Our teams carry heavy packs on foot over ground that no vehicle can cross, and sore backs and tired legs cut their marches short. We want a passive load-carrying leg exoskeleton: a worn frame that leads the pack's weight past the wearer into the ground.

1. Volume: 50 a year.
2. Payload: a 35 kg pack with its centre 150 mm behind the frame's mount. The packs have loops for 25 mm webbing at 38 mm pitch.
3. With straight legs, at least half of the pack's weight must bypass the wearer, both upright and bent 15° forward.
4. There is no charging in the field, so it must work without any power supply.
5. Mass: 8 kg at most, without the pack.
6. Wearers measure 390 to 430 mm from hip joint to knee and the same from knee to ankle, 320 to 380 mm across the hips, and 540 to 600 mm from belt line to top of shoulder. Leg and back lengths must be set by hand, without tools. A hex key is acceptable for hip width.
7. Free movement: hips 100° forward, 15° back and 30° out; knees 100°; ankles 20° up and 30° down; trunk 35° forward, and 10° of lean and of turn to each side.
8. Standing, it may be no wider than 550 mm at the hips, because wearers pass through 600 mm hatches.
9. It is worn with our size 42 boot. Up to 6 mm may lie under the insole, and the boot's sole may be drilled.
10. Duty: marches of 20 km a day in dust and rain, then washing down with water.

## Design

**What the pack does to the frame**

1. *Loads.* The pack weighs 35 × 9.81 = 343 N. With 42 N of frame, one leg carries 385 N. The pack's centre lies 192 mm behind the spine's hinges, so it bends the spine with 343 × 0.192 = 66 N m. It lies 352 mm behind the hip pins, which gives 121 N m there. On one foot the pack hangs 200 mm inside the hip joint: 69 N m, or 81 N m at the widest hip setting (236 mm). These are standing loads, without a walking peak.

2. *Who balances it.* Hips free to swing cannot hold 121 N m. Locked hips could, but nobody could walk in them. The vest and the lumbar pad therefore take the moment as a level pair of forces: 121 / 0.58 m is about 210 N. The weight itself goes down the legs. The wearer keeps the frame upright.

**From outer hip to inner ankle**

3. *Strut line.* A strut ending outside the foot, about 135 mm from the body's middle, would leave 343 × 0.135 = 46 N m of sideways tipping on one foot. At the inner ankle, 44 mm out, it is 15 N m. The strut therefore runs from the outer hip, round the knee, to the inner ankle. In return, the load enters at the sole's inner edge, and the boot and the wearer's weight must hold the plate flat.

4. *Knee.* The line from hip to ankle crosses knee height 122 mm from the body's middle, between pivots at 16 and 148 mm. With the outer pivot alone, the 26 mm offset makes 9.9 N m, and an edge pressure of 6M/(dL²) = 245 MPa in its 8 × 5.5 mm bush. Two pivots share the load as plain forces, so each knee gets a pair of forks round the kneecap, one on the thigh and one on the shin.
   - The pivots lie 11 mm behind the line from hip to ankle, so the load holds a straight knee shut with 385 × 0.011 = 4.2 N m.
   - The stop is a 6 mm dowel, 13.5 mm from each pivot, in a closed slot. At an allowed 55 N m a knee, each dowel takes 27.5 / 0.0135 = 2.0 kN. A guard covers the slot on the leg's side.
   - The inner pins of the two knees end 24 mm apart. Plain screw heads there could catch and trip the wearer, so each pin carries a smooth cap, 34 mm across, that slopes up to a sunk screw. The caps pass 17 mm apart.

5. *Forks.* They are 4.76 mm 7075-T6 sheet, rolled to 43 mm inside radius, nine times the thickness, because this alloy cracks in tight bends. The foot plate needs a 6 mm radius, so it is 5052.

**Hips that turn with the pelvis**

6. *Turning.* An upright hinge behind the back, 138 mm from the body's axis, would carry the hip joint 36 mm sideways at 15° of turn. A slider on a curved track about that axis avoids this. At the widest hip setting each track's centre lies 36 mm further out, which leaves a 9 mm mismatch at 15°.
   - Four rollers in the top and bottom grooves take the sideways moment, which is 343 × 0.214 = 73 N m at the track in the widest setting: 73 / (2 × 0.0286) = 1.3 kN each. Two more, 71 mm apart in the side groove, take the load and the flexion stops.
   - The track is 7075, hard anodised for the rollers. The top and bottom grooves have 2.3 mm root radii, because their 2.9 mm walls bend at each step.

7. *Hip pins.* Flexion turns on a 15 mm pin and sideways swing on a 10 mm one. At 81 N m the bored 15 mm pin sees 81,000 / 315 = 257 MPa, which suits hardened 420 stainless. Its 17 mm bush sees 112 MPa at the edge.
   - With the pack tipped back 20°, each hip bears 343 × 0.50 / 2 = 86 N m, and on one leg 172 N m. The 6 mm dowel that ends the forward swing would take 172 / 0.015 = 11.5 kN there, and bend.
   - The rear stop is therefore a broad lug milled on the slider. The knuckle's flat back meets it about 20 mm from the pin with 172 / 0.020 = 8.6 kN, 15 mm out from the middle of its 33 × 12 mm root: 129,000 / 792 + 8,600 / 396 = 185 MPa.

**A back that bends one way and grows**

8. *Spine.* A rigid back frame would block the 35° bend. Hinges free both ways would fold under 66 N m. Four hinges that bend only forward, 10° each, let the pack hold them shut on heels 26 mm behind the pins (66 / 0.026 = 2.5 kN). A separate hinge leans sideways.

9. *Lengthening.* A bending back grows by up to 1.6 mm a degree, 64 mm at 40°. The spine therefore stands on a stud that turns and rises 65 mm. A coil spring of 2.7 N/mm, pressed from 168 to 62 mm, gives 285 N. Without friction, the rated pack lands the collar on a polyurethane tube inside the coils. It outweighs the spring by only 58 N, so friction in the stud's bushes can hold the collar off. At 15° the spring still gives (106 − 24) × 2.7 = 220 N. The stud's bushes are 155 mm apart, so 66 N m is 425 N on each.

10. *Pack mount.* This is 6.35 mm 7075 plate with slots for 25 mm webbing at 38 mm pitch, screwed to the top of the spine.

**Setting it to the wearer**

11. *Lengths.* Sprung lock pins with knobs engage 5 mm holes at 10 mm pitch. The leg links are 25 × 10 mm, with the holes in their edges, near the neutral line: in the thigh link, 81 N m gives about 208 MPa. The hip members have screw holes at 12 mm pitch.

12. *Dirt.* The pivots run in dry PTFE-lined bushes, which need no grease to hold grit. Only the rollers are greased. There are no cables or hoses.

**Making 50 a year**

- No mould or die pays for itself at this volume, so none of the made pieces is moulded or stamped.
- Forks, knee arms and foot plates: laser-cut, formed, then drilled in jigs, because forming moves holes.
- Each fork and its arm are reamed together for their dowels, and each knee stop with its shin ear. They are marked and stay a set.
- Links, sliders, knuckles, ankle connectors and spine pieces: milled 7075, anodised. The spine's stud is also turned and ground.
- Hip members: plasma-cut, then milled all over.
- Pivot pins: turned, hardened and ground 420 stainless.
- Caps of the inner knee pins: turned 7075, anodised.
- Vest, pads and bands: cut with sealed edges and sewn.
- Bought: bushes, thrust washers, cam followers, dowels, screws, buckle, ladder locks and zip.

**Putting it together**

1. Screw the hip members to the back piece.
2. Fit each slider with its rollers, pin and knuckle. Run it onto its track, and close the track with the belt eye and its screw.
3. Build the thigh and shin frames with their guides, links and padding. Add the ankle and foot, join the knees, and shim each pivot to 0.2 mm end play.
4. Pin the legs to the hips.
5. Lay buffer, compressed spring and collar between the lugs, and lower the spine's stud through them.
6. Add yoke, pack mount, vest, sleeve, pads and belt.

For service, the pads peel off and the knee pins press out inward once the ball, or the screw and cap, at their end is off. With the back's lock pin lifted, the spine draws out for packing.

**Check against the brief**

1. 50 a year: met by the chosen processes.
2. 35 kg: sized for standing loads; walking to be tested. The webbing pitch is met.
3. Half the weight: at 15° the spring gives 220 N, 64% of 343 N, but it also carries the spine and vest, and friction in the stud's bushes takes a share: at a coefficient of 0.1, 2 × 425 × 0.1 = 85 N. That leaves 135 N, 39%: missed. The spring must give at least 172 + 85 = 257 N there, plus the weight of spine and vest. Upright that makes 257 + 24 × 2.7 = 322 N, which leaves the pack only 21 N to land the collar against the same friction. Spring and bushes have to be worked out together, on a trial spine. At 40° the spring gives only 110 N. Upright, 285 − 85 = 200 N, 58%, still has the spine and vest to carry, so half isn't shown there either until these are weighed and the friction is measured.
4. No power: met.
5. 8 kg: planned at 6 kg, and the pieces add up to an estimated 7.0 kg; to be weighed.
6. Fit: met. Both leg lengths set from 380 to 440 mm, the hips from 316 to 388 mm, and the back from 531 to 611 mm with travel left for the spring's rise without a pack.
7. Movement:
   - Hips 120° forward, 20° back and 40° out. At the shortest thigh setting the soft band brushes the belt from about 78° unless the knees spread 10°, so 100° straight ahead is missed there. The band must be cut lower in front, and the fork's padded upper edge may have to follow; how far is to be worked out.
   - Knees 120°, ankles 25° up and 40° down, trunk 40° forward with 15° of lean and turn: met.
8. Width: met, 427 mm at the narrowest setting and 499 mm at the widest.
9. Boot: the plate is 4.76 mm thick, met. Its fit in the boot is to be tested. At the inner ankle the upright, its pads and the pivot are 27 mm thick together, and only the sole may be drilled, so we must ask you before release whether the boot's shaft may be opened there. Two M5 holes take screws through the boot's sole, which are not supplied.
10. March, dust and washing: to be tested, above all the track's groove walls for cracks. The lumbar spring is only blackened spring steel, which rusts, so the stronger one needs a zinc-flake coat.

Weak spots that I accept, unless I name a change:
- A bent knee leaves its moment to the wearer.
- The hips swing only 5° inward.
- The lumbar spring has no lock-out. Taking the pack off can throw the yoke up 65 mm with 285 N, and harder with the stronger spring, so the collar needs a catch that holds it down until a pack is on again. How it locks and lets go is to be worked out. The model that follows doesn't have this catch, the stronger spring or the lower thigh band yet, and all three hold up its release.
- With the pack tipped back on one leg, the rear hip stop loads the two side rollers with 172 / 0.071 = 2.4 kN each; to be tested.
- The gap between the knuckle and the rear hip stop is up to 9 mm wide when standing, opens further as the leg swings forward, and shuts at 20° back. It could crush a fingertip, so it needs a soft cover. The model doesn't have this cover yet, and it holds up the release too.
- The forks may bend an estimated 4 mm, which leaves 7 of the 11 mm that keep the knee shut.

design.py (build123d, millimetres) builds the pieces and their assembly, and ends with product, the parts list, where each made piece names the folder of its shop programs. Its other words: bodies: what moves as one, the first standing still; joins: how the copies of a body hold; joints: a tree, each at 0 in the pose drawn; stops: copies that meet at the end of a range; springs: their two ends; order: each copy with the way it comes from, and how far; show: about six seconds of the product at work; stands: false if it is held, hung or bolted down; in_place: wound, tied or threaded where it sits; carries: the load of its use; yearly: how many are made in a year; spec: the ratings, loads, sizes and flows of such a product; tools: tool points with their payload; balances: it walks, flies, swims or balances; tolerances: datums, sizes and fits that matter, by piece. Part 1 of 3:

FILE: design.py
"""Passive load-carrying leg exoskeleton. The wearer faces -y; his left is +x."""
import math
from collections import namedtuple
from functools import cache

from build123d import *


# ---- Stock and fits
SHEET, BAR, THIN = 4.76, 6.35, 3.04  # 3/16 in, 1/4 in and 11 gauge
PRESS, RUN, END_PLAY, LEAD = 0.03, 0.04, 0.1, 0.3
EDGE_BREAK = 0.3  # on the cut edges of the forks and the lumbar stud, which are too long for the tumbler
M4, M5, M6 = 4, 5, 6
CLEAR, COUNTERSINK, CAP_HEAD = {M4: 4.5, M5: 5.5}, {M4: 9, M5: 11.2}, 8.5  # through holes; seats of ISO 10642 heads; an ISO 4762 M5 head

# ---- Axes
BELT_Z, HIP_Z, KNEE_Z, ANKLE_Z = 942, 890, 480, 80
HIP_X, KNEE_X, ANKLE_X, ANKLE_Y = 200, 82, 44, 10
HIP_DROP, ANKLE_RISE = 40, 30  # from each flexion pin to its fore-and-aft pin
WAIST_TURN, HIP_FORWARD, HIP_BACK, HIP_OUT, HIP_IN = 15, 120, 20, 40, 5  # the inward stop bears at the tilt of a walking pelvis
KNEE_BACK = 16  # the pivots lie 11 mm behind the line from hip to ankle, so that the load keeps a straight knee shut
KNEE_OVER, KNEE_BEND, TOES_UP, TOES_DOWN, ANKLE_ROLL = 4, 120, 25, 40, 15

# ---- Pivots: pin, bush seat, flange, bush length, end screw, its length, its washer
Pivot = namedtuple("Pivot", "pin seat flange bush screw length washer")
SMALL, MEDIUM, LARGE = Pivot(8, 10, 15, 5.5, 5, 8, 1.2), Pivot(10, 12, 18, 12, 6, 10, 1.6), Pivot(15, 17, 23, 17, 8, 12, 2)
SHORT, UPRIGHT = Pivot(10, 12, 18, 9, 5, 8, 1.2), Pivot(20, 23, 30, 11.5, None, None, None)  # the ankle's pin and the lumbar stud
FLANGE, UPRIGHT_FLANGE, PIN_HEAD = 1, 1.5, 2
SHIM = 0.5  # chosen from 0.1 to 1.0 to suit the sheets of each knee pivot, for 0.2 of end play
CAP_FOOT, CAP_TOP, CAP_HEIGHT, CAP_SKIRT, CAP_EDGE = 17, 7, 3.4, 0.9, 0.5  # on the inner knee pins: radii, height over the pin, skirt below its end, rim
TAPPED, CORE = 14, {5: 4.2, 6: 5, 8: 6.8}  # depth of the thread in a long pin, whose core hole runs right through

# ---- Forks, about the middle of the knee
KNEE_HALF, KNEE_FRONT, FORK_ROLL = 58, 66, 43
SHIN_HALF = KNEE_HALF + SHEET + END_PLAY + FLANGE
THIGH_RAKE, THIGH_FLARE, SHIN_RAKE, SHIN_TAPER = 6, 8, 3, 7.6
THIGH_QUARTER, QUARTER_RAKE = (41, -54, 0), 5.5  # a flat across the thigh's outer front, which widens upward
EAR_RADIUS = 20
# The knee stop, about the pivot; angles run forward from straight down. A dowel runs in a closed slot of the thigh's ear,
# between the shin's ear and a guard of the same round, so that no gap opens
STOP_DOWEL, STOP_DOWEL_RADIUS, STOP_ANGLE = (6, 12), 13.5, 32
STOP_RADII, STOP_SPREAD, STOP_SCREW_SPREAD, STOP_THICK, GUARD_HOLE = (21.5, 35), 29, 15, 7.94, 14.6
# Outlines in the flat: round the leg from its front, up from the knee, corner radius. Each begins and ends at its ear
THIGH_FORK = [(127, 42, 30), (112, 118, 120), (110, 185, 120), (172, 250, 20), (182, 298, 8), (124, 308, 40), (58, 258, 70), (2, 182, 12),
              (-28, 180, 15), (-66, 127, 5), (-45, 100, 3), (3, 122, 70), (58, 102, 50), (86, 45, 70)]
THIGH_ARM = [(-92, 30, 60), (-78, 68, 70), (-44, 101, 70), (-4, 117, 30), (14, 117, 4), (14, 173, 8),
             (-12, 173, 10), (-24, 146, 20), (-63, 127, 40), (-108, 92, 50), (-129, 40, 30)]
THIGH_SCREWS, THIGH_DOWELS = [(-12, 133), (8, 133), (-2, 153)], [(-2, 124), (2, 165)]
SHIN_FORK = [(95, -14, 20), (91, -38, 25), (58, -60, 60), (4, -69, 120), (-32, -65, 3), (-50, -100, 5), (-42, -130, 60),
             (-46, -170, 90), (-70, -235, 90), (-106, -274, 12), (-98, -321, 8), (-52, -313, 20), (-18, -280, 50), (-8, -232, 90),
             (20, -165, 90), (38, -132, 35), (92, -96, 70), (131, -48, 30)]
SHIN_ARM = [(-136, -64, 30), (-82, -102, 70), (-30, -141, 30), (21, -141, 5), (21, -80, 10),
            (-14, -68, 15), (-64, -61, 45), (-98, -57, 10), (-102, -20, 15)]
SHIN_SCREWS, SHIN_DOWELS = [(-7, -99), (13, -99), (3, -121)], [(3, -85), (3, -133)]
# Two windows in the thigh fork, under its band; a vent airs the lining behind the first
THIGH_WINDOWS = [[(61, 168, 5), (86, 168, 14), (90, 203, 60), (132, 252, 12), (79, 250, 25), (61, 223, 12)], [(24, 168, 6), (54, 168, 5), (54, 213, 4)]]
VENT_MARGIN = 4
ARM_DOWEL = (5, 10)  # two dowels line up each inner arm with its fork and take the shear; flush and painted over

# ---- Padding of the forks
LINING, WELT, WELT_WIDTH, WELT_GAP, COVER, BAND, LAP_GAP = 3, 10, 9, 1, 1, 1.5, 0.2
WELTS = ("edging", "rim", "piping")  # behind the guide's side, round the kneecap, and round the rest
# The padding ends short of the ears; only the rim of the kneecap runs on beside them
THIGH_PAD = [(-170, 57), (-99, 32), (-104, 4), (-60, -4), (50, -6), (93, 1), (87, 35), (240, 62), (240, 340), (-170, 340)]
SHIN_PAD = [(-170, -102), (-102, -44), (-99, -44), (-100, -34), (-70, -34), (65, -18), (93, -18), (93, -40), (170, -95), (170, -360), (-170, -360)]
THIGH_SEAM, SHIN_SEAM = (120, 150), (-49, -141)  # where piping and edging meet
THIGH_COVER = [(-60, -20, 0), (102, -20, 0), (86, 58, 40), (64, 102, 3), (78, 157, 2), (38, 157, 3), (25, 120, 3), (3, 127, 60),
               (-42, 109, 3), (-74, 156, 0), (-125, 116, 0), (-74, 80, 3), (-86, 64, 2), (-140, 86, 0), (-146, 58, 0), (-95, 40, 2), (-108, -20, 0)]
SHIN_COVER = [(-104, 10, 0), (-101, -50, 18), (-72, -65, 3), (-106, -110, 0), (-90, -138, 0), (-18, -138, 0), (-35, -104, 3), (-22, -71, 3),
              (36, -70, 3), (49, -104, 3), (30, -138, 0), (90, -138, 0), (116, -102, 0), (76, -55, 3), (94, -42, 25), (100, 10, 0)]
THIGH_BAND_Z, THIGH_INSIDE, THIGH_BACK, THIGH_BACK_RAKE, THIGH_BAND_ROLLS = (161, 262), -73, 44, 7, (58, 66, 48)
BAND_END, THIGH_BAND_TIP, CALF_BAND_ENDS = 10, (16, 3), (2, 8)  # how far the bands run on beyond their first and last rolls
BINDING = (8, 1)  # the tape on the free end of a thigh band
CALF_BAND_Z, CALF_OUTSIDE, CALF_TAPER, CALF_BACK, CALF_BACK_RAKE, CALF_BAND_ROLLS = (-250, -140), 86, 8, 76, 5, (30, 54)

# ---- Sliding links. Their locks point backward, out of the other leg's way
LINK_WIDTH, LINK_THICK, LINK_NECK, LINK_BLEND, LINK_TAIL = 25, 10, 20, 8, 20
LINK_POCKET = (10, 7, 26, 5)  # behind the shank link: width, depth, from the eye, from the end
LOCK_HOLE, LOCK_DEPTH, LOCK_PITCH, LOCK_HOLES, LOCK_GROOVE, LOCK_LIFT = 5, 6.5, 10, 7, 2, 4
THIGH_GUIDE, THIGH_SHORTER, SHANK_GUIDE, SHANK_SHORTER = 82, 30, 86, 20  # the guide's middle from the eye; travel toward it
GUIDE_LENGTH, GUIDE_WIDTH, GUIDE_HEIGHT, GUIDE_CORNER, GUIDE_PAD, GUIDE_PLAY = 40, 41, 14, 4, THIN, 0.2
GUIDE_SCREWS, GUIDE_WINDOW = (28, 33), (26, 21, 4)
LINK_LIFT = SHEET + GUIDE_PAD + LINK_THICK / 2
BARREL, BARREL_HEIGHT, COLLAR_BORE, SPRING_BORE, STEM_HOLE = 14, 12.5, 8.4, 7.3, 5.2
LOCK_TIP, COLLAR, COLLAR_HEIGHT, STEM, STEM_RELIEF, KNOB, KNOB_HEIGHT = 5.5, 8.2, 3.5, 5, (3, 1.5), 14, 6
LOCK_SPRING = dict(wire=0.5, outer=7, active_coils=3, free_length=12, fitted_length=7.5)

# ---- Hip
HIP_WIDTH, KNUCKLE, KNUCKLE_HEAD, KNUCKLE_STEP, KNUCKLE_ROUND, HIP_EYE = 40, 20, 16, 23, 8, 10.3
DOWEL, DOWEL_RADIUS, DOWEL_LENGTH, DOWEL_SEAT, DOWEL_GROOVE, DOWEL_PLAY = 6, 15, 14, 8.5, 5, 0.3
ROLLER, ROLLER_WIDTH, ROLLER_SHOULDER, ROLLER_STUD = 12, 7, 0.5, 7  # miniature cam followers with an M6 stud
ROLLER_ANGLE, ROLLER_PLAY, TRACK_GROOVE, SIDE_GROOVE, GROOVE_RUN_OUT = 4.5, 0.2, 9.2, 8.5, 14
GROOVE_ROOT, POCKET_DEPTH = 2.3, 7.5  # the radius in the top and bottom grooves, beyond the rollers' ends; the depth of the pockets behind them
ARM_ANGLE, SLIDER_ARM = 18.5, (68, 26, 15)  # an arm sets the rear load roller 71 mm from the front one; its reach, and its height at root and tip
TRACK_R, TRACK_WIDTH, TRACK_PLAY, TRACK_TIP, TRACK_BLEND = 172, 18, 0.3, 6, 110
REAR_ARC, TRACK_POCKET = 36, (24.5, 35)  # where the track ends behind, and the pockets behind its top and bottom grooves, in degrees
POCKET_NOSE = (170, 14, 8.5)  # each pocket runs on into the taper: its end from the body's axis and past the track, and its width
BACK_Y, MEMBER_HEIGHT, MEMBER_THICK, MEMBER_ROLL, MEMBER_END, MEMBER_PLAY = 130.5, 36, 7.5, 65, 1, 0.2
MEMBER_SCREWS, MEMBER_PITCH, MEMBER_STEPS = (44, 68), 12, 3  # each member sets outward in steps: 316 to 388 between the hip pads
EYE_LAP, EYE_HEIGHT, BELT_BAR, BELT_SLOT = 7, 62, 6, (5, 52)
SLIDER_FACE, SLIDER_BOSS, SLIDER_DEPTH = HIP_X - KNUCKLE / 2 - FLANGE, 12, 23.5
HIP_LUG, DOWEL_FREE = (42, 14), 2  # the rear stop's reach behind the hip pin, and its root's rise above it; degrees that keep the dowel out of that stop
BACK_WIDTH, BACK_HEIGHT, BACK_PLATE, BACK_LEDGE, LUG, LUG_ROUND, LUG_FOOT = 154, 44, 6, 3, 32, 12, 10
LUMBAR_PAD, LUMBAR_HEIGHT, HIP_PAD, HIP_PAD_HEIGHT, HIP_PAD_ARC = 5, 70, 5, 54, (-18, 32)

# ---- Ankle and foot
ANKLE_WIDTH, CONNECTOR, CONNECTOR_ROUND, ROLL_EYE, ROLL_EYE_WIDTH, FOOT_EYE, FOOT_LAND = 26, 16, 6, 8.3, 14, 13, 16
BLADE, ANKLE_COLLAR = SHORT.bush - FLANGE, (22, 2.5)
FOOT_X, FOOT_BEND = ANKLE_X - CONNECTOR / 2 + BLADE + FLANGE + END_PLAY + ANKLE_COLLAR[1] + SHEET, 6
FOOT_NECK = [(42, 18, 30), (17, 38, 6)]  # the upright spreads into the sole: height, half width, radius
SOLE = [(14, -38, 12), (28, -54, 15), (68, -54, 24), (74, 84, 20), (22, 88, 20), (17, 38, 10)]  # lies under the insole
SOLE_WINDOWS = [((47, 57), (34, 42)), ((48, -5), (28, 48))]  # middle and size
BOOT_SCREWS = [(54, -39), (63, 27)]  # tapped M5 like a cleat plate: screws through the boot's sole hold the outer edge down
ANKLE_GUARD, ANKLE_PAD, GUARD_Z = (44, 1.5), (48, 4, 118), 22  # width and thickness, and the pad's top; where both begin

# ---- Spine. From below: a stud that turns, rises on a spring and sets to the back's length; a hinge to lean sideways; a rigid lumbar link;
# and four hinges that only bend forward. The pack's moment holds these shut on their heels, so that spine and hip frame stand as one body
SPINE_Y, LEAN_Z, TOP_Z, SPINE_PITCH, VERTEBRAE = 160, 1166, 1420, 60, 3
SPINE_BEND, SPINE_LEAN, SPINE_TWIST, SPINE_STRETCH = 10, 15, 15, 65  # the wearer's back lengthens by up to 1.6 mm for each degree that it bends
# The top six holes take up the spring's rise when no pack is carried. For a still shorter back, one vertebra is left out
BACK_SHORTER, BACK_HOLES = 130, 15
STUD_PLAY, STUD_LENGTH, STUD_BORE, STUD_FLATS, LUMBAR_COLLAR, COLLAR_LAND = 0.1, 322, (13.5, 136), 12, 14, 12
STUD_FLUTE = (12, 6, 20, 182)  # along each side: width, depth, and its ends below the eye
STUD_CHAMFER = 120  # the included angle of the chamfers along its flutes and groove
# It keeps the pack on the legs while the back bends: 285 N as drawn, under the rated pack; 230 N at 20 mm of rise and 110 N at the top
LUMBAR_SPRING = dict(wire=3, outer=31, active_coils=14, free_length=168, fitted_length=62)
BUFFER, REBOUND = (24, 20.4), (30, 20.5, 3)  # the tube inside the spring that the collar lands on, and the washer over the collar
TOWER_WIDTH, TOWER_WEB, RIB_THICK, RIB_DEPTH, RIB_CORNER = 45, 3, 2.5, 16, 5  # the back piece's tower is a channel round spring and collar
SLEEVE_HALF, SLEEVE_BACK, SLEEVE_THICK, SLEEVE_ROLLS, SLEEVE_FRONT_Z, SLEEVE_LID = 25.5, 34, 1, (3, 7), 34, 16
SPINE_EYE, SPINE_FRONT, SPINE_HEEL, SPINE_WALL, LUMBAR_DEPTH, LUMBAR_BLEND = 10.3, 9.5, 26, 5, 12, 30
HEAD_FRONT, HEAD_BACK, HEAD_TOP, HEAD_WALL = 15, 36, (47, 67), 8
HEAD_SCREWS_X, YOKE_SCREWS_Z, PACK_SCREWS_Z = 7, (23, 37), (23, 56)
YOKE_THICK, YOKE_WING, YOKE_TIP_Y, YOKE_NECK, YOKE_ELBOW = THIN, 28, 22, 48, (86, 209)
YOKE_ARCH, YOKE_FOOT = (20, 202), (29, 52, 178)
HARNESS_SCREWS, HARNESS_NUT = [(40, 188), (64, 216)], (7, 3.5, 18, 1.2)  # through vest and straps; barrel, length, flange, height
BLADE_PAD = (38, 8)  # width and thickness of the pad over each pair of nuts
WING_LOOP, LOOP_AT, LOOP_TURN = (15, 1, 17, 21, 27), (-2, 40), 5  # webbing and its thickness, half widths of its top, foot and ends; where it holds the wing
PACK_SLOT, PACK_PITCH, PACK_BAR, PACK_ROWS, PACK_STEM = (27, 6), 38, 20, (56, -130), (46, 24)
PACK_WINDOW = (12, 56, -90)  # in the foot of the stem: width, height, middle
PACK_CENTRE = 150  # of a full pack, behind its mount

# ---- Vest and belt
CHEST_Z, CHEST_HEIGHT, CHEST_WIDTH, CHEST_Y, CHEST_PAD, CHEST_TURN, CHEST_FOLD, ZIP_GAP = 1230, 185, 104, 118, 4, 14, 26, 3
CHEST_FLAP, CHEST_FLAP_X = (46, 179, 1), 79
SHOULDER, SHOULDER_SLOPE, SHOULDER_ROLL, STRAP_PAD = (112, 0, 318), 16, 85, 5
COLLARBONE, COLLARBONE_FACE, COLLARBONE_ROLLS = (90, -72, 250), (0.18, -0.85, 0.5), (60, 55)
STRAP_WIDTH, STRAP_CHEST_X, STRAP_BACK_X, STRAP_CROWN_Y, STRAP_LAP = 60, 71, 66, 10, 18
STRAP_TAIL = (44, 82, 45)  # behind the chest panel, on hook and loop: its edges and its end. It sets 40 mm each way
VEST_Y, VEST_PAD, VEST_WIDTH, VEST_Z, VEST_FOLD, VEST_LEAN = SPINE_Y - HEAD_FRONT - YOKE_THICK, 5, 196, (-116, 200), 160, 10
VEST_WAIST, VEST_WINDOWS = (110, 68, 120, 175), [(104, 160, -20), (56, 66, 113)]  # width and heights between the shoulder blades; air holes and their middles
RIBS_X, RIBS_ROLLS, SIDE_SLOPE, SIDE_Z, SIDE_LAP, SIDE_TAIL = 154, (70, 60), 19, (140, 38), 20, 70
LADDER_X, LADDER_BAR, LADDER_LIP, LADDER_FLANGE = 73, (5, 3.5), (11, 15), (8, 18)  # sew-on ladder locks on the vest's back; lip and flange from the bar
WEBBING, WEBBING_THICK, BELT_RISE, BELT_Y, BUCKLE, BUCKLE_BAR = 50, 1.5, 47, 122, (84, 60, 12), 32  # side-release buckle for 50 mm webbing
BELT_SEAM, BELT_TAIL, BELT_FOLD, BELT_ROLL, KEEPER_X = (20, 36), (10, 20, 31), 3, 60, 57  # from the eye's bar; from the buckle's bar, the last from the belt's bend

LEFT, RIGHT = 1, -1
SIDES = (LEFT, RIGHT)
BOTTOM = (Align.CENTER, Align.CENTER, Align.MIN)
TOP = (Align.CENTER, Align.CENTER, Align.MAX)


def sin(degrees):
    return math.sin(math.radians(degrees))


def cos(degrees):
    return math.cos(math.radians(degrees))


def tan(degrees):
    return math.tan(math.radians(degrees))


# ======== Sheet and cloth: flat blanks laid over a form of flats and rolled bends
Bend = namedtuple("Bend", "parent axis angle radius start way length")
Blank = namedtuple("Blank", "form sketch lift thickness")


class Form:
    """Flats joined by rolled bends. A blank is drawn in the plane of flat 0, with the bends unrolled."""

    def __init__(self, plane):
        self.flats, self.bends = [plane.location], []

    def bend(self, point, normal, radius, parent=-1):
        """Adds the flat through point that faces normal. A negative radius bends outward."""
        parent %= len(self.flats)
        flat, normal = Plane(self.flats[parent]), Vector(normal).normalized()
        along, angle = flat.z_dir.cross(normal).normalized(), flat.z_dir.get_angle(normal)
        way = along.cross(flat.z_dir) * math.copysign(1, radius)
        centre = flat.origin - flat.z_dir * radius
        centre += way * ((normal.dot(Vector(point) - centre) - radius) / normal.dot(way))
        bend = Bend(parent, Axis(centre, along), angle, radius, flat.to_local_coords(centre + flat.z_dir * radius),
                    flat.to_local_coords(flat.origin + way), abs(radius) * math.radians(angle))
        self.bends.append(bend)
        self.flats.append(self.rolled(bend, bend.length))
        return self

    @classmethod
    def along(cls, points, radii):
        """Upright flats from point to point of a plan, facing to the right of the way."""
        points = [Vector(p) for p in points]
        ways = [(b - a).normalized() for a, b in zip(points, points[1:])]
        form = cls(Plane(points[0], ways[0], ways[0].cross(Vector(0, 0, 1))))
        for corner, before, after, radius in zip(points[1:], ways, ways[1:], radii):
            form.bend(corner, after.cross(Vector(0, 0, 1)), math.copysign(radius, before.cross(after).Z))
        return form

    def rolled(self, bend, run):
        """Where the blank lies, run mm into a bend."""
        turn = Location((0, 0, 0), bend.axis.direction, bend.angle * run / bend.length)
        return Pos(bend.axis.position) * turn * Pos(-bend.axis.position) * self.flats[bend.parent] * Pos(bend.way * -run)

    def spot(self, flat, point):
        """The place in the blank of a point on one of the flats."""
        local = Plane(self.flats[flat]).to_local_coords(Vector(point))
        return Vector(local.X, local.Y)

    def level(self, height, before, after):
        """The line in the blank that comes to lie at one height, from some mm before the first bend to some mm after the last."""
        first, last = self.bends[0], self.bends[-1]
        stations = [(bend, bend.length * part) for bend in self.bends for part in (0, 0.5, 1)]
        points = []
        for bend, run in [(first, -before), *stations, (last, last.length + after)]:
            place, point = self.rolled(bend, min(max(run, 0), bend.length)), bend.start + bend.way * run
            across = bend.way.cross(Vector(0, 0, 1))
            here, beside = ((place * Pos(p)).position.Z for p in (point, point + across))
            points.append(point + across * ((height - here) / (beside - here)))
        return points

    def zones(self, sketch):
        """The blank's faces on each flat, and in each bend."""
        def cut(faces, bend, run, keep):
            parts = [face.split(Plane(bend.start + bend.way * run, z_dir=bend.way), keep) for face in faces]
            return [face for part in parts if part for face in (part if isinstance(part, list) else [part])]

        flats, rolls = [sketch.faces()], []
        for bend in self.bends:
            past = cut(flats[bend.parent], bend, 0, Keep.TOP)
            flats[bend.parent] = cut(flats[bend.parent], bend, 0, Keep.BOTTOM)
            flats.append(cut(past, bend, bend.length, Keep.TOP))
            rolls.append(cut(past, bend, bend.length, Keep.BOTTOM))
        return flats, rolls

    def wrapped(self, edge, bend, lift):
        """An edge of the blank as it lies in a bend."""
        points = [edge @ (k / 16) + Vector(0, 0, lift) for k in range(17)]
        return Edge.make_spline([(self.rolled(bend, (p - bend.start).dot(bend.way)) * Pos(p)).position for p in points], parameters=list(range(17)))

    def drum(self, bend, lift):
        """The cylinder that a bend lies on."""
        reach = bend.way.cross(Vector(0, 0, 1000))
        line = Edge.make_line(bend.start - reach, bend.start + reach).moved(self.flats[bend.parent] * Pos(0, 0, lift))
        return Face.revolve(line.rotate(bend.axis, -5), bend.angle + 10, bend.axis)


def laid(form, sketch, lift):
    """A sketch as it lies lift mm above its form: its faces, and the edges of its rim, each in the flat and on the form."""
    flats, rolls = form.zones(sketch)
    skin, edges, rim = [], [], sketch.wires()
    for place, faces in zip(form.flats, flats):
        for face in faces:
            skin.append(face.moved(place * Pos(0, 0, lift)))
            edges += [(edge, edge.moved(place * Pos(0, 0, lift))) for edge in face.edges()]
    for bend, faces in zip(form.bends, rolls):
        for face in faces:
            side = [form.wrapped(edge, bend, lift) for edge in face.edges()]
            skin.append(form.drum(bend, lift).split_by_perimeter(Wire(side)).face().fix())
            edges += zip(face.edges(), side)
    return skin, [(flat, edge) for flat, edge in edges if any(wire.distance_to(flat @ 0.5) < 1e-4 for wire in rim)]


def formed(blank, broken=0):
    """The solid of a blank on its form, with its edges square to the sheet; broken is a chamfer on both sides of them."""
    form, low, high = blank.form, blank.lift, blank.lift + blank.thickness
    (under, lower), (over, upper) = laid(form, blank.sketch, low + broken), laid(form, blank.sketch, high - broken)
    skin = under + over
    if broken:
        with BuildSketch(mode=Mode.PRIVATE) as inset:
            offset(blank.sketch, -broken)
        skin = []
        for lift, wall in ((low, lower), (high, upper)):
            faces, rim = laid(form, inset.sketch, lift)
            skin += faces
            for flat, edge in wall:
                beside = min(rim, key=lambda pair: sum((pair[0] @ end - flat @ end).length for end in (0, 1)))[1]
                skin.append(Face.make_surface_from_curves(edge, beside))
    return Solid(Shell(skin + [Face.make_surface_from_curves(a, b) for (_, a), (_, b) in zip(lower, upper)]))


def outline(corners):
    """A closed outline through corners (x, y, radius)."""
    with BuildSketch() as sketch:
        with BuildLine():
            FilletPolyline([c[:2] for c in corners], radius=[c[2] if len(c) > 2 else 0 for c in corners], close=True)
        make_face()
    return sketch.sketch


def cloth(blank):
    """A piece of cloth or webbing as it is worn."""
    with BuildPart() as piece:
        add(formed(blank))
    return piece.part


def flat_piece(blank):
    """A piece that is only cut out."""
    with BuildPart() as piece:
        extrude(blank.sketch, blank.thickness, dir=(0, 0, 1))
    return piece.part


def drilled(blank, holes, broken=0):
    """A formed piece with its holes through one wall: (place in the wall, diameter, and a countersink on the side that z points to)."""
    with BuildPart() as piece:
        add(formed(blank, broken))
        for place, diameter, *countersink in holes:
            with Locations(place):
                Cylinder(diameter / 2, 3 * blank.thickness, mode=Mode.SUBTRACT)
            for mouth in countersink:
                with Locations(place * Pos(0, 0, blank.thickness / 2)):
                    CounterSinkHole(diameter / 2, mouth / 2, blank.thickness, 90)
    return piece.part


def stop_eye(height, first, last, reach, heel=None):
    """The top of an eye that swings under a flat face: its two lands meet the face at the angles first and last, from +y toward +x.
    The last land may reach further, as a heel."""
    def land(angle, run):
        return Vector(run, height).rotate(Axis.Z, -angle)

    with BuildLine() as top:
        Line(land(first, -reach), land(first, -3))
        ThreePointArc(land(first, -3), land((first + last) / 2, 0) * (1 - 0.6 / height), land(last, 3))
        Line(land(last, 3), land(last, heel or reach))
    return top.line, land(first, -reach), land(last, heel or reach)


def polar(radius, angle):
    """A point of a sketch, at an angle from +x."""
    return Vector(radius * cos(angle), radius * sin(angle))


# ======== Where the joints lie on the left leg; z is each pin's axis, from its head
KNEE, PIVOT = Vector(KNEE_X, 0, KNEE_Z), Vector(0, KNEE_BACK, 0)
HIP = Plane((HIP_X, 0, HIP_Z), (1, 0, 0), (0, 0, 1))
ANKLE = Plane((ANKLE_X, ANKLE_Y, ANKLE_Z + ANKLE_RISE), (-1, 0, 0), (0, 0, 1))
THIGH_LINK = Plane((HIP_X, 0, HIP_Z - HIP_DROP), (cos(THIGH_FLARE), 0, -sin(THIGH_FLARE)), (sin(THIGH_FLARE), 0, cos(THIGH_FLARE)))
SHANK_LINK = Plane(ANKLE.origin, (-cos(SHIN_TAPER), 0, -sin(SHIN_TAPER)), (sin(SHIN_TAPER), 0, -cos(SHIN_TAPER)))
GUIDES = [Plane(link.from_local_coords((-LINK_THICK / 2, 0, -reach)), link.z_dir, link.x_dir) for link, reach in ((THIGH_LINK, THIGH_GUIDE), (SHANK_LINK, SHANK_GUIDE))]
HIP_PIN = Plane((SLIDER_FACE - SLIDER_BOSS, 0, HIP_Z), (0, 0, 1), (1, 0, 0))
ABDUCTION_PIN = Plane(THIGH_LINK.origin + (0, HIP_WIDTH / 2, 0), (0, 0, 1), (0, -1, 0))
KNEE_PINS = [Plane(KNEE + PIVOT + (way * KNEE_HALF, 0, 0), (0, 0, 1), (way, 0, 0)) for way in (1, -1)]
ROLL_PIN = Plane(ANKLE.origin + (0, -ANKLE_WIDTH / 2, 0), (0, 0, 1), (0, 1, 0))
ANKLE_PIN = Plane((FOOT_X - SHEET - ANKLE_COLLAR[1], ANKLE_Y, ANKLE_Z), (0, 0, 1), (-1, 0, 0))
LOCKS = [Plane(guide.offset(LINK_THICK / 2).origin + (0, LINK_WIDTH / 2, 0), guide.x_dir, (0, 1, 0)) for guide in GUIDES]
DOWEL_ANGLE = (HIP_FORWARD - HIP_BACK) / 2 - DOWEL_FREE
GROOVE_ANGLE = (HIP_FORWARD + HIP_BACK) / 2 + DOWEL_FREE - math.degrees(DOWEL_PLAY / 2 / DOWEL_RADIUS)
LAP_PIN, HIP_PIN_LENGTH = 2 * (SHEET + FLANGE + END_PLAY) + SHIM, SLIDER_BOSS + KNUCKLE_HEAD + 2 * FLANGE + END_PLAY
ANKLE_PIN_LENGTH = BLADE + 2 * (FLANGE + END_PLAY)
HIP_SLOT, ANKLE_SLOT = (eye + 2 * (FLANGE + END_PLAY) for eye in (LINK_WIDTH, ROLL_EYE_WIDTH))
GUIDE_HOLES = [(a * GUIDE_SCREWS[0] / 2, b * GUIDE_SCREWS[1] / 2) for a in (-1, 1) for b in (-1, 1)]


def on_side(side, plane):
    """A place on the left leg, or its mirror image on the right."""
    return Plane(*(Vector(side * v.X, v.Y, v.Z) for v in (plane.origin, plane.x_dir, plane.z_dir))).location


def ear_bend(link, half):
    """Where the side of a fork that carries this link meets the upright plane of its ear."""
    point = link.origin - link.x_dir * LINK_LIFT - KNEE
    return point + link.z_dir * ((half - point.X) / link.z_dir.X)


# ======== Thigh and shin forks
FRONT, SHORT_SIDE, EAR = 0, 1, -1  # flats of a fork's form
QUARTER_FACE = Vector(sin(45), -cos(45), -tan(QUARTER_RAKE)).normalized()
THIGH_FRONT = Plane((0, -KNEE_FRONT, 0), (1, 0, 0), (0, -cos(THIGH_RAKE), -sin(THIGH_RAKE)))
SHIN_FRONT = Plane((0, -KNEE_FRONT, 0), (1, 0, 0), (0, -cos(SHIN_RAKE), -sin(SHIN_RAKE)))
THIGH_KINK, SHIN_KINK = ear_bend(THIGH_LINK, KNEE_HALF), ear_bend(SHANK_LINK, -SHIN_HALF - SHEET)


@cache
def thigh_form(ear=False):
    form = Form(THIGH_FRONT).bend((-KNEE_HALF - SHEET, 0, 0), (-1, 0, 0), FORK_ROLL)
    form.bend(THIGH_QUARTER, QUARTER_FACE, FORK_ROLL, FRONT).bend(THIGH_KINK, THIGH_LINK.x_dir, FORK_ROLL)
    return form.bend(THIGH_KINK, (1, 0, 0), -FORK_ROLL - SHEET) if ear else form


@cache
def shin_form(ear=False):
    form = Form(SHIN_FRONT).bend((SHIN_HALF, 0, 0), (1, 0, 0), FORK_ROLL).bend(SHIN_KINK, SHANK_LINK.x_dir, FORK_ROLL, FRONT)
    return form.bend(SHIN_KINK, (-1, 0, 0), FORK_ROLL + SHEET) if ear else form


def round_pivot(radius, angle):
    """A point beside a knee pivot, at an angle forward from straight down."""
    return PIVOT + Vector(0, -sin(angle), -cos(angle)) * radius


def eared(corners, centre):
    """An outline through corners (x, y, radius), closed by a round ear about centre."""
    first, last = (Vector(corner[:2]) - centre for corner in (corners[0], corners[-1]))
    way = math.copysign(1, last.cross(first).Z)
    start, end = (centre + spoke.normalized().rotate(Axis.Z, turn * math.degrees(math.acos(EAR_RADIUS / spoke.length))) * EAR_RADIUS
                  for spoke, turn in ((first, way), (last, -way)))
    with BuildSketch() as sketch:
        with BuildLine():
            FilletPolyline(start, *(corner[:2] for corner in corners), end, radius=[corner[2] for corner in corners])
            ThreePointArc(end, centre - (first + last).normalized() * EAR_RADIUS, start)
        make_face()
    return sketch.sketch


@cache
def fork_outlines(limb):
    """The fork and the inner arm in the flat."""
    if limb == "shin":
        return eared(SHIN_FORK, shin_form().spot(SHORT_SIDE, PIVOT)), eared(SHIN_ARM, shin_form(True).spot(EAR, PIVOT))
    return eared(THIGH_FORK, thigh_form(True).spot(EAR, PIVOT)), eared(THIGH_ARM, thigh_form().spot(SHORT_SIDE, PIVOT))


def slotted(plate, form, flat):
    """A thigh plate with the slot whose ends the stop dowel meets, just past straight and at full bend."""
    spare = math.degrees(DOWEL_PLAY / 2 / STOP_DOWEL_RADIUS)
    straight, bent = STOP_ANGLE + KNEE_OVER - spare, STOP_ANGLE - KNEE_BEND + spare
    with BuildSketch() as sketch:
        add(plate)
        with BuildLine() as swing:
            ThreePointArc([form.spot(flat, round_pivot(STOP_DOWEL_RADIUS, angle)) for angle in (straight, (straight + bent) / 2, bent)])
        SlotArc(swing.wire(), STOP_DOWEL[0] + DOWEL_PLAY, mode=Mode.SUBTRACT)
    return sketch.sketch


def windowed(plate, windows):
    """A flat piece with openings."""
    with BuildSketch() as sketch:
        add(plate)
        add([outline(corners) for corners in windows], mode=Mode.SUBTRACT)
    return sketch.sketch


def lap_holes(front, spots, lift, *sizes):
    """Holes where a fork (lift 0) and its inner arm (lift -SHEET) lie on each other, drilled from behind."""
    return [(front.location * Pos(u, v, lift + SHEET / 2) * Rot(180, 0, 0), *sizes) for u, v in spots]


def ear_hole(way, half, at, *sizes):
    """A hole in an ear, drilled from the leg's side."""
    return Plane(at + (way * (half + SHEET / 2), 0, 0), z_dir=(-way, 0, 0)).location, *sizes


def fork_holes(limb, arm=False):
    """The plain, the tapped and the reamed holes of a fork or of its inner arm."""
    front, screws, dowels, guide, half, bore, way = {"thigh": (THIGH_FRONT, THIGH_SCREWS, THIGH_DOWELS, GUIDES[0], KNEE_HALF, SMALL.pin, 1 - 2 * arm),
                                                     "shin": (SHIN_FRONT, SHIN_SCREWS, SHIN_DOWELS, GUIDES[1], SHIN_HALF, SMALL.seat, 1 - 2 * arm)}[limb]
    reamed = [ear_hole(way, half, PIVOT, bore, bore + 2 * LEAD), *lap_holes(front, dowels, -SHEET * arm, round(ARM_DOWEL[0] - PRESS, 2))]
    tapped = []
    if limb == "shin":
        reamed.append(ear_hole(way, half, STOP_PIN, STOP_SEAT, STOP_DOWEL[0] + 2 * LEAD))
        tapped = [ear_hole(way, half, at, M4) for at in STOP_HOLES]
    if arm:
        return lap_holes(front, screws, -SHEET, CLEAR[M4], COUNTERSINK[M4]), tapped, reamed
    plain = [(Pos(-KNEE) * guide.location * Pos(x, y, -GUIDE_PAD - SHEET / 2), CLEAR[M4]) for x, y in GUIDE_HOLES]
    return plain, tapped + lap_holes(front, screws, 0, M4), reamed


STOP_HOLES = [round_pivot(sum(STOP_RADII) / 2, STOP_ANGLE + way * STOP_SCREW_SPREAD) for way in SIDES]
STOP_PIN, STOP_SEAT = round_pivot(STOP_DOWEL_RADIUS, STOP_ANGLE), round(STOP_DOWEL[0] - PRESS, 2)


def thigh_fork_blank():
    return Blank(thigh_form(True), slotted(windowed(fork_outlines("thigh")[0], THIGH_WINDOWS), thigh_form(True), EAR), 0, SHEET)


def thigh_arm_blank():
    return Blank(thigh_form(), slotted(fork_outlines("thigh")[1], thigh_form(), SHORT_SIDE), -SHEET, SHEET)


def shin_fork_blank():
    return Blank(shin_form(), fork_outlines("shin")[0], 0, SHEET)


def shin_arm_blank():
    return Blank(shin_form(True), fork_outlines("shin")[1], -SHEET, SHEET)


@cache
def make_left_thigh_fork():
    return drilled(thigh_fork_blank(), sum(fork_holes("thigh"), []), EDGE_BREAK)


@cache
def make_left_thigh_arm():
    return drilled(thigh_arm_blank(), sum(fork_holes("thigh", arm=True), []))


@cache
def make_left_shin_fork():
    return drilled(shin_fork_blank(), sum(fork_holes("shin"), []), EDGE_BREAK)


@cache
def make_left_shin_arm():
    return drilled(shin_arm_blank(), sum(fork_holes("shin", arm=True), []))


def sector(radii, angles, corner):
    """Part of a ring about a knee pivot; the sketch's x points back and its y up."""
    first, last = (-90 - angle for angle in angles)
    with BuildSketch() as sketch:
        with BuildLine():
            for radius in radii:
                CenterArc((0, 0), radius, first, last - first)
            for angle in (first, last):
                Line([polar(radius, angle) for radius in radii])
        make_face()
        fillet(sketch.vertices(), corner)
    return sketch.sketch


def knee_stop_blank():
    with BuildSketch() as sketch:
        Circle(EAR_RADIUS)
        add(sector((GUARD_HOLE, STOP_RADII[1]), (STOP_ANGLE - STOP_SPREAD, STOP_ANGLE + STOP_SPREAD), 3))
        Circle(GUARD_HOLE / 2, mode=Mode.SUBTRACT)
    return Blank(Form(Plane.YZ), sketch.sketch, -STOP_THICK, STOP_THICK)


def knee_stop_holes():
    """The countersunk holes, and the dowel's seat."""
    def place(at):
        return Plane(at - PIVOT - (STOP_THICK / 2, 0, 0), z_dir=(-1, 0, 0)).location

    return [(place(at), CLEAR[M4], COUNTERSINK[M4]) for at in STOP_HOLES], [(place(STOP_PIN), STOP_SEAT)]


@cache
def make_left_knee_stop():
    """For the left-hand pivot of either knee; x = 0 lies on the shin's ear. Its guard covers the slot, and holds the dowel's inner end."""
    with BuildPart() as stop:
        add(drilled(knee_stop_blank(), sum(knee_stop_holes(), [])))
        with BuildSketch(Plane.YZ):
            Circle(STOP_RADII[0])
        extrude(amount=-BAR, dir=(1, 0, 0), mode=Mode.SUBTRACT)
    return stop.part


# ======== Padding: a lining behind each fork, welts beside it, and a cover whose tabs lie over it
@cache
def padding(limb):
    """The blanks of the "thigh" or the "shin"."""
    form, limit, seam, tabs = {"thigh": (thigh_form(), THIGH_PAD, THIGH_SEAM, THIGH_COVER), "shin": (shin_form(), SHIN_PAD, SHIN_SEAM, SHIN_COVER)}[limb]
    with BuildSketch() as bed:
        for plate in fork_outlines(limb):
            offset(plate, WELT_GAP, mode=Mode.ADD)
    with BuildSketch() as pad:
        for plate in fork_outlines(limb):
            offset(plate, WELT_GAP + WELT_WIDTH, mode=Mode.ADD)
        add(outline(limit), mode=Mode.INTERSECT)
    with BuildSketch() as welts:
        add(pad.sketch)
        add(bed.sketch, mode=Mode.SUBTRACT)
        with Locations(seam):
            Rectangle(3 * WELT_WIDTH, LAP_GAP, mode=Mode.SUBTRACT)
    with BuildSketch() as cover:
        add(pad.sketch)
        add(outline(tabs), mode=Mode.INTERSECT)
    with BuildSketch() as lining:
        add(pad.sketch)
        if limb == "thigh":
            offset(outline(THIGH_WINDOWS[0]), -VENT_MARGIN, mode=Mode.SUBTRACT)
    return {"lining": Blank(form, lining.sketch, SHEET - WELT - LINING, LINING), "cover": Blank(form, cover.sketch, SHEET, COVER),
            **{name: Blank(form, face, SHEET - WELT, WELT) for name, face in zip(WELTS, welts.faces().sort_by(SortBy.AREA))}}


@cache
def make_left_thigh_lining():
    return cloth(padding("thigh")["lining"])


@cache
def make_left_thigh_rim():
    return cloth(padding("thigh")["rim"])


@cache
def make_left_thigh_piping():
    return cloth(padding("thigh")["piping"])


@cache
def make_left_thigh_edging():
    return cloth(padding("thigh")["edging"])


@cache
def make_left_thigh_cover():
    return cloth(padding("thigh")["cover"])


@cache
def make_left_shin_lining():
    return cloth(padding("shin")["lining"])


@cache
def make_left_shin_rim():
    return cloth(padding("shin")["rim"])


@cache
def make_left_shin_piping():
    return cloth(padding("shin")["piping"])


@cache
def make_left_shin_edging():
    return cloth(padding("shin")["edging"])


@cache
def make_left_shin_cover():
    return cloth(padding("shin")["cover"])


def band_sketch(low, high):
    with BuildSketch() as sketch:
        with BuildLine():
            Spline(low)
            Line(low[-1], high[-1])
            Spline(high)
            Line(high[0], low[0])
        make_face()
    return sketch.sketch


def thigh_band_blank():
    """Sewn to the pad, once round the thigh, and closed over the fork by hook and loop."""
    under, over, side = SHEET - WELT - LINING - BAND, SHEET, THIGH_LINK.x_dir
    form = Form(Plane(THIGH_KINK + side * under, (0, 1, 0), side))
    form.bend(Vector(THIGH_QUARTER) + QUARTER_FACE * under, QUARTER_FACE, FORK_ROLL + under)
    form.bend(THIGH_FRONT.offset(under).origin, THIGH_FRONT.z_dir, FORK_ROLL + under)
    form.bend((THIGH_INSIDE, 0, 0), (-1, 0, 0), THIGH_BAND_ROLLS[0])
    form.bend((0, THIGH_BACK, 0), (0, cos(THIGH_BACK_RAKE), -sin(THIGH_BACK_RAKE)), THIGH_BAND_ROLLS[1])
    form.bend(THIGH_KINK + side * over, side, THIGH_BAND_ROLLS[2])
    form.bend(Vector(THIGH_QUARTER) + QUARTER_FACE * over, QUARTER_FACE, FORK_ROLL + over)
    form.bend(THIGH_FRONT.offset(over).origin, THIGH_FRONT.z_dir, FORK_ROLL + over)
    low, high = THIGH_BAND_Z
    return Blank(form, band_sketch(form.level(low, BAND_END, THIGH_BAND_TIP[0]), form.level(high, BAND_END, THIGH_BAND_TIP[1])[:-3]), 0, BAND)


def thigh_binding_blank():
    """Binds the end that the wearer pulls."""
    band, (width, thickness) = thigh_band_blank(), BINDING
    end = band.sketch.edges().filter_by(GeomType.LINE).sort_by_distance(band.form.bends[-1].start)[0]
    with BuildSketch() as sketch:
        SlotCenterPoint(end @ 0.5, end @ 1, 2 * width)
        add(band.sketch, mode=Mode.INTERSECT)
    return Blank(band.form, sketch.sketch, BAND, thickness)


def calf_band_blank():
    """Once round the calf and over the fork. Behind the calf its ends lap by 90 mm over their whole height, and close by hook and loop"""
    side, back = SHANK_LINK.x_dir, Plane((0, CALF_BACK, 0), (-1, 0, 0), (0, cos(CALF_BACK_RAKE), -sin(CALF_BACK_RAKE)))
    outside, lap = Plane((CALF_OUTSIDE, 0, 0), (0, 1, 0), (cos(CALF_TAPER), 0, -sin(CALF_TAPER))), BAND + LAP_GAP
    form = Form(outside.offset(-lap)).bend(back.origin, back.z_dir, CALF_BAND_ROLLS[1] - lap)
    form.bend(SHIN_KINK + side * SHEET, side, CALF_BAND_ROLLS[0])
    form.bend(SHIN_FRONT.offset(SHEET).origin, SHIN_FRONT.z_dir, FORK_ROLL + SHEET)
    form.bend(outside.origin, outside.z_dir, FORK_ROLL)
    form.bend(back.offset(lap).origin, back.z_dir, CALF_BAND_ROLLS[1])
    return Blank(form, band_sketch(*(form.level(z, *CALF_BAND_ENDS) for z in CALF_BAND_Z)), 0, BAND)


@cache
def make_left_thigh_band():
    return cloth(thigh_band_blank())


@cache
def make_left_thigh_binding():
    return cloth(thigh_binding_blank())


@cache
def make_left_calf_band():
    return cloth(calf_band_blank())


# ======== Links, guides and lock pins
def link_holes(reach, shorter):
    """How far below the eye each lock hole lies."""
    return [reach - shorter + k * LOCK_PITCH for k in range(LOCK_HOLES)]


def link(pivot, eye, eye_width, stops, holes):
    """A flat bar that hangs along -z from a bushed eye. On each edge a groove joins the lock holes and ends the travel at the lock pin;
    a notch at its far end lets the lifted pin in before the guide is screwed down."""
    top, inner, outer = stop_eye(eye, *stops, eye - 1.5)
    end, cheek = -holes[-1] - LINK_TAIL, eye - 1.5
    with BuildPart() as bar:
        with BuildSketch(Plane.XZ) as profile:
            with BuildLine():
                add(top)
                FilletPolyline(outer, (cheek, -eye / 2), (LINK_THICK / 2, -LINK_NECK), (LINK_THICK / 2, end), (-LINK_THICK / 2, end), (-LINK_THICK / 2, -LINK_NECK),
                               (-cheek, -eye / 2), inner, radius=[3, LINK_BLEND, 1, 1, LINK_BLEND, 3])
            make_face()
        extrude(amount=LINK_WIDTH / 2, both=True)
        if eye_width < LINK_WIDTH:
            with Locations([(0, way * LINK_WIDTH / 2, -eye - 4) for way in SIDES]):
                Box(4 * eye, LINK_WIDTH - eye_width, 4 * eye, align=BOTTOM, mode=Mode.SUBTRACT)
        for way in SIDES:
            with Locations(Plane((0, way * eye_width / 2, 0), z_dir=(0, way, 0))):
                CounterSinkHole(pivot.seat / 2, pivot.seat / 2 + LEAD, eye_width, 90)
        with BuildSketch(*(Plane.XZ.offset(way * LINK_WIDTH / 2) for way in SIDES)):
            with Locations((0, -(holes[0] + holes[-1]) / 2)):
                SlotCenterToCenter(holes[-1] - holes[0], LOCK_HOLE, rotation=90)
            with Locations((0, -holes[-1])):
                Rectangle(LINK_THICK, LOCK_HOLE, align=(Align.MIN, Align.CENTER))
        extrude(amount=LOCK_GROOVE, both=True, mode=Mode.SUBTRACT)
        with Locations([Plane((0, way * LINK_WIDTH / 2, -z), z_dir=(0, way, 0)) for way in SIDES for z in holes]):
            Hole(LOCK_HOLE / 2, LOCK_DEPTH)
    return bar.part


@cache
def make_thigh_link():
    return link(MEDIUM, HIP_EYE, LINK_WIDTH, (-HIP_IN - THIGH_FLARE, HIP_OUT - THIGH_FLARE), link_holes(THIGH_GUIDE, THIGH_SHORTER))


@cache
def make_shank_link():
    holes, (width, depth, first, last) = link_holes(SHANK_GUIDE, SHANK_SHORTER), LINK_POCKET
    end = holes[-1] + LINK_TAIL - last
    with BuildPart() as bar:
        add(link(SMALL, ROLL_EYE, ROLL_EYE_WIDTH, (-ANKLE_ROLL + SHIN_TAPER, ANKLE_ROLL + SHIN_TAPER), holes))
        with BuildSketch(Plane.YZ.offset(-LINK_THICK / 2)):
            with Locations((0, -(first + end) / 2)):
                SlotOverall(end - first, width, rotation=90)
        extrude(amount=depth, mode=Mode.SUBTRACT)
    return bar.part


def lock_bore():
    """The room for a lock pin and its spring, from z = 0 under the pin's collar. They go in through the opposite wall."""
    collar, spring, entry = COLLAR_HEIGHT + LOCK_LIFT, COLLAR_HEIGHT + LOCK_SPRING["fitted_length"], -GUIDE_WIDTH
    return turned([(0, entry), (COLLAR_BORE / 2, entry), (COLLAR_BORE / 2, collar), (SPRING_BORE / 2, collar), (SPRING_BORE / 2, spring),
                   (STEM_HOLE / 2, spring), (STEM_HOLE / 2, BARREL_HEIGHT + 1), (0, BARREL_HEIGHT + 1)])


@cache
def make_link_guide():
    """A channel over the link, with the barrel of the lock pin toward -y."""
    with BuildPart() as guide:
        with BuildSketch() as plan:
            RectangleRounded(GUIDE_LENGTH, GUIDE_WIDTH, GUIDE_CORNER)
            Rectangle(BARREL, LINK_WIDTH / 2 + BARREL_HEIGHT, align=(Align.CENTER, Align.MAX))
            fillet(plan.vertices().filter_by(lambda corner: abs(corner.X) < BARREL and abs(corner.Y + GUIDE_WIDTH / 2) < LEAD), GUIDE_CORNER)
        extrude(amount=GUIDE_HEIGHT)
        Box(GUIDE_LENGTH, LINK_WIDTH + GUIDE_PLAY, LINK_THICK + GUIDE_PLAY, align=BOTTOM, mode=Mode.SUBTRACT)
        with Locations(Plane((0, -LINK_WIDTH / 2, LINK_THICK / 2), z_dir=(0, -1, 0))):
            add(lock_bore(), mode=Mode.SUBTRACT)
        with Locations(GUIDE_HOLES):
            Hole(M4 / 2)
    return guide.part


def guide_pad_blank():
    with BuildSketch() as sketch:
        RectangleRounded(GUIDE_LENGTH, GUIDE_WIDTH, GUIDE_CORNER)
        RectangleRounded(*GUIDE_WINDOW, mode=Mode.SUBTRACT)
    return Blank(Form(Plane.XY), sketch.sketch, -GUIDE_PAD, GUIDE_PAD)


@cache
def make_guide_pad():
    """The link slides on it, clear of the band; the guide's screws clamp through it."""
    with BuildPart() as pad:
        extrude(guide_pad_blank().sketch, -GUIDE_PAD)
        with Locations(GUIDE_HOLES):
            Hole(CLEAR[M4] / 2, GUIDE_PAD)
    return pad.part


def turned(profile):
    """A solid of revolution about z, from its half section (radius, z)."""
    with BuildPart() as piece:
        with BuildSketch(Plane.XZ):
            Polygon(*profile, align=None)
        revolve(axis=Axis.Z)
    return piece.part


KNOB_Z = BARREL_HEIGHT + LEAD
STEM_TOP = KNOB_Z + KNOB_HEIGHT

@cache
def make_lock_pin():
    """z = 0 is the link's edge. The knob screws down on the stem's shoulder."""
    tip, neck, thread_z = (LOCK_HOLE - 2 * RUN) / 2, STEM_RELIEF[0] / 2, KNOB_Z + STEM_RELIEF[1]
    return turned([(0, -LOCK_TIP), (tip - LEAD, -LOCK_TIP), (tip, LEAD - LOCK_TIP), (tip, 0), (COLLAR / 2, 0), (COLLAR / 2, COLLAR_HEIGHT),
                   (STEM / 2, COLLAR_HEIGHT), (STEM / 2, KNOB_Z), (neck, KNOB_Z), (neck, thread_z), (M4 / 2, thread_z),
                   (M4 / 2, STEM_TOP - 0.5), (M4 / 2 - 0.5, STEM_TOP), (0, STEM_TOP)])


@cache
def make_lock_knob():
    return turned([(M4 / 2, 0), (KNOB / 2 - 2, 0), (KNOB / 2, 2), (KNOB / 2, KNOB_HEIGHT - 1), (KNOB / 2 - 1, KNOB_HEIGHT), (M4 / 2, KNOB_HEIGHT)])


def tube(outside, inside, length):
    with BuildPart() as piece:
        Cylinder(outside / 2, length, align=BOTTOM)
        Hole(inside / 2)
    return piece.part


def coil(spring):
    return tube(spring["outer"], spring["outer"] - 2 * spring["wire"], spring["fitted_length"])


@cache
def make_lock_spring():
    return coil(LOCK_SPRING)


# ======== Pivot pins: a flat head, a press seat, a journal, and a thread for the end screw
def pivot_pin(pivot, seat, length):
    press, journal, head = (pivot.pin + PRESS) / 2, (pivot.pin - RUN) / 2, pivot.pin / 2 + 3
    with BuildPart() as pin:
        add(turned([(0, -PIN_HEAD), (head - 0.5, -PIN_HEAD), (head, 0.5 - PIN_HEAD), (head, 0), (press, 0), (press, seat - 2 * LEAD),
                    (journal, seat - LEAD), (journal, length - LEAD), (journal - LEAD, length), (0, length)]))
        with Locations((0, 0, length)):
            Hole(pivot.screw / 2, TAPPED if length > TAPPED else None)
            Hole(CORE[pivot.screw] / 2)
    return pin.part


@cache
def make_pivot_pin():
    """For the knees; it is drawn into its seat by a screw in its thread."""
    return pivot_pin(SMALL, SHEET, LAP_PIN)


@cache
def make_pivot_cap():
    """Stands on the end of an inner knee pin, z = 0, in place of a washer. It slopes up to a sunk screw, so that the knees slide past each other."""
    hole, mouth, room = CLEAR[M5] / 2, COUNTERSINK[M5] / 2, SMALL.flange / 2 + 0.5
    return turned([(hole, 0), (room, 0), (room, -CAP_SKIRT), (CAP_FOOT, -CAP_SKIRT), (CAP_FOOT, CAP_EDGE - CAP_SKIRT), (CAP_TOP, CAP_HEIGHT),
                   (mouth, CAP_HEIGHT), (hole, CAP_HEIGHT + hole - mouth)])


@cache
def make_roll_pin():
    """For the ankles and the spine."""
    return pivot_pin(SMALL, (ANKLE_WIDTH - ANKLE_SLOT) / 2, ANKLE_WIDTH + END_PLAY)


@cache
def make_hip_pin():
    return pivot_pin(LARGE, SLIDER_BOSS, HIP_PIN_LENGTH)


@cache
def make_abduction_pin():
    return pivot_pin(MEDIUM, (HIP_WIDTH - HIP_SLOT) / 2, HIP_WIDTH + END_PLAY)


@cache
def make_ankle_pin():
    """A screw clamps its broad collar to the foot plate, so that the roll moment passes by faces."""
    journal, (collar, height) = (SHORT.pin - RUN) / 2, ANKLE_COLLAR
    return turned([(M5 / 2, -height), (collar / 2, -height), (collar / 2, 0), (journal, 0), (journal, ANKLE_PIN_LENGTH - LEAD),
                   (journal - LEAD, ANKLE_PIN_LENGTH), (M5 / 2, ANKLE_PIN_LENGTH)])


# ======== Hip, about the body's axis at the height of the belt
TRACK_IN, TRACK_OUT = TRACK_R - TRACK_WIDTH / 2, TRACK_R + TRACK_WIDTH / 2
GROOVE_WIDTH, GROOVE_FLOOR, ROLLER_SEAT = ROLLER + ROLLER_PLAY, TRACK_OUT - SIDE_GROOVE, TRACK_OUT + ROLLER_SHOULDER
GUIDE_GROOVE = (-2 * WAIST_TURN, WAIST_TURN + ROLLER_ANGLE - math.degrees(ROLLER_PLAY / 2 / TRACK_R))
LOAD_GROOVE = (-2 * WAIST_TURN, WAIST_TURN + ARM_ANGLE + 1)
TRACK_ARC = WAIST_TURN + ROLLER_ANGLE + math.degrees((ROLLER + CAP_HEAD) / 2 / (TRACK_OUT - ROLLER_WIDTH))
TRACK_FRONT, TRACK_REAR = (Plane((0, 0, 0), polar(1, angle)) for angle in (-TRACK_ARC, REAR_ARC))
EYE_SEAT = math.sqrt(TRACK_IN ** 2 - EYE_LAP ** 2)
BELT_EYE = Plane(polar(EYE_SEAT, -TRACK_ARC), -TRACK_FRONT.y_dir, -TRACK_FRONT.x_dir)
STOP_SCREW = Plane(polar(GROOVE_FLOOR, -TRACK_ARC), (0, 0, 1), TRACK_FRONT.x_dir)
SLIDER_GAP = MEMBER_HEIGHT / 2 + TRACK_PLAY
# Four rollers in the top and bottom grooves take the moment of the inward stop; two in the side groove take the load and the moment of the flexion stops.
# z points from each seat to its roller
ROLLERS = [*(Plane(polar(TRACK_R, turn) + (0, 0, way * SLIDER_GAP), (1, 0, 0), (0, 0, -way)) for way in SIDES for turn in (-ROLLER_ANGLE, ROLLER_ANGLE)),
           *(Plane(polar(ROLLER_SEAT, turn), (0, 0, 1), -polar(1, turn)) for turn in (-ROLLER_ANGLE, ARM_ANGLE))]
MEMBER_HOLES = range(MEMBER_SCREWS[0] - MEMBER_STEPS * MEMBER_PITCH, MEMBER_SCREWS[1] + 1, MEMBER_PITCH)


def member_corner(out=0):
    """Where the side of a hip member would meet its back, out mm from its inner face."""
    return (TRACK_IN + out - (BACK_Y + out) * sin(REAR_ARC)) / cos(REAR_ARC), BACK_Y + out


def groove_plan(radius, width, start, end):
    """A groove along the track, between two angles."""
    with BuildSketch() as sketch:
        with BuildLine() as middle:
            CenterArc((0, 0), radius, start, end - start)
        SlotArc(middle.wire(), width)
    return sketch.sketch


def guide_groove():
    """The room for the guide rollers, about a face of the track. They bend its walls at every step, so its roots are round."""
    with BuildPart() as groove:
        extrude(groove_plan(TRACK_R, GROOVE_WIDTH, *GUIDE_GROOVE), TRACK_GROOVE, both=True)
        fillet(groove.faces().filter_by(Plane.XY).edges(), GROOVE_ROOT)
    return groove.part


def track_pocket():
    """Lightens the track behind the guide rollers' stop."""
    with BuildSketch() as sketch:
        add(groove_plan(TRACK_R, GROOVE_WIDTH, *TRACK_POCKET))
        start, end = polar(TRACK_R, TRACK_POCKET[1]), TRACK_REAR.from_local_coords(POCKET_NOSE[:2])
        SlotCenterPoint((start + end) / 2, end, POCKET_NOSE[2])
    return sketch.sketch


def member_plan():
    front, rear = TRACK_FRONT.from_local_coords, TRACK_REAR.from_local_coords
    tip = front((math.sqrt(TRACK_OUT ** 2 - TRACK_TIP ** 2), -TRACK_TIP))
    with BuildSketch() as plan:
        with BuildLine():
            Polyline(tip, front((EYE_SEAT, -TRACK_TIP)), front((EYE_SEAT, EYE_LAP)))
            ThreePointArc(front((EYE_SEAT, EYE_LAP)), (TRACK_IN, 0), rear((TRACK_IN, 0)))
            FilletPolyline(rear((TRACK_IN, 0)), member_corner(), (MEMBER_END, BACK_Y), (MEMBER_END, BACK_Y + MEMBER_THICK), member_corner(MEMBER_THICK),
                           rear((TRACK_OUT, 0)), radius=[MEMBER_ROLL, 0, 0, TRACK_BLEND])
            ThreePointArc(rear((TRACK_OUT, 0)), (TRACK_OUT, 0), tip)
        make_face()
    return plan.sketch


@cache
def make_hip_member():
    """A curved track, grooved on three sides, and an arm to the back piece. The grooves' ends stop the slider at the rear, and a screw at the front."""
    with BuildPart() as member:
        extrude(member_plan(), MEMBER_HEIGHT / 2, both=True)
        with Locations([(0, 0, way * MEMBER_HEIGHT / 2) for way in SIDES]):
            add(guide_groove(), mode=Mode.SUBTRACT)
        with BuildSketch(*(Plane.XY.offset(way * MEMBER_HEIGHT / 2) for way in SIDES)):
            add(track_pocket())
        extrude(amount=POCKET_DEPTH, both=True, mode=Mode.SUBTRACT)
        extrude(groove_plan(GROOVE_FLOOR + GROOVE_RUN_OUT, 2 * GROOVE_RUN_OUT, *LOAD_GROOVE), GROOVE_WIDTH / 2, both=True, mode=Mode.SUBTRACT)
        with Locations(STOP_SCREW):
            Hole(CLEAR[M5] / 2, TRACK_WIDTH)
        with Locations([Plane((x, BACK_Y + MEMBER_THICK, 0), z_dir=(0, 1, 0)) for x in MEMBER_HOLES]):
            Hole(M5 / 2, MEMBER_THICK)
    return member.part


EYE_BAR = EYE_LAP + BELT_SLOT[0] + BELT_BAR / 2


def belt_eye_blank():
    """From the stop screw forward."""
    half = [(-EYE_LAP, EYE_LAP, 4), (0, EYE_LAP + 4, 10), (2, EYE_HEIGHT / 2, 5), (EYE_BAR + BELT_BAR / 2, EYE_HEIGHT / 2, 5)]
    with BuildSketch() as sketch:
        add(outline([(u, -v, r) for u, v, r in half] + half[::-1]))
        with Locations((EYE_LAP + BELT_SLOT[0] / 2, 0)):
            RectangleRounded(*BELT_SLOT, 1, mode=Mode.SUBTRACT)  # for 50 mm webbing
    return Blank(Form(Plane.XY), sketch.sketch, 0, BAR)


@cache
def make_belt_eye():
    with BuildPart() as eye:
        extrude(belt_eye_blank().sketch, BAR, dir=(0, 0, 1))
        Hole(M5 / 2)
    return eye.part


HIP_DOWEL = Plane((SLIDER_FACE, DOWEL_RADIUS * sin(DOWEL_ANGLE), DOWEL_RADIUS * cos(DOWEL_ANGLE) + HIP_Z - BELT_Z), (0, 0, 1), (1, 0, 0))


def facets(radius, angles, first, last):
    """The corners (x, y) of flats that touch a circle about the body's axis at these angles, from y = first to y = last."""
    def end(angle, y):
        return (radius - y * sin(angle)) / cos(angle), y

    corners = [polar(radius / cos((b - a) / 2), (a + b) / 2) for a, b in zip(angles, angles[1:])]
    return [end(angles[0], first), *((corner.X, corner.Y) for corner in corners), end(angles[-1], last)]
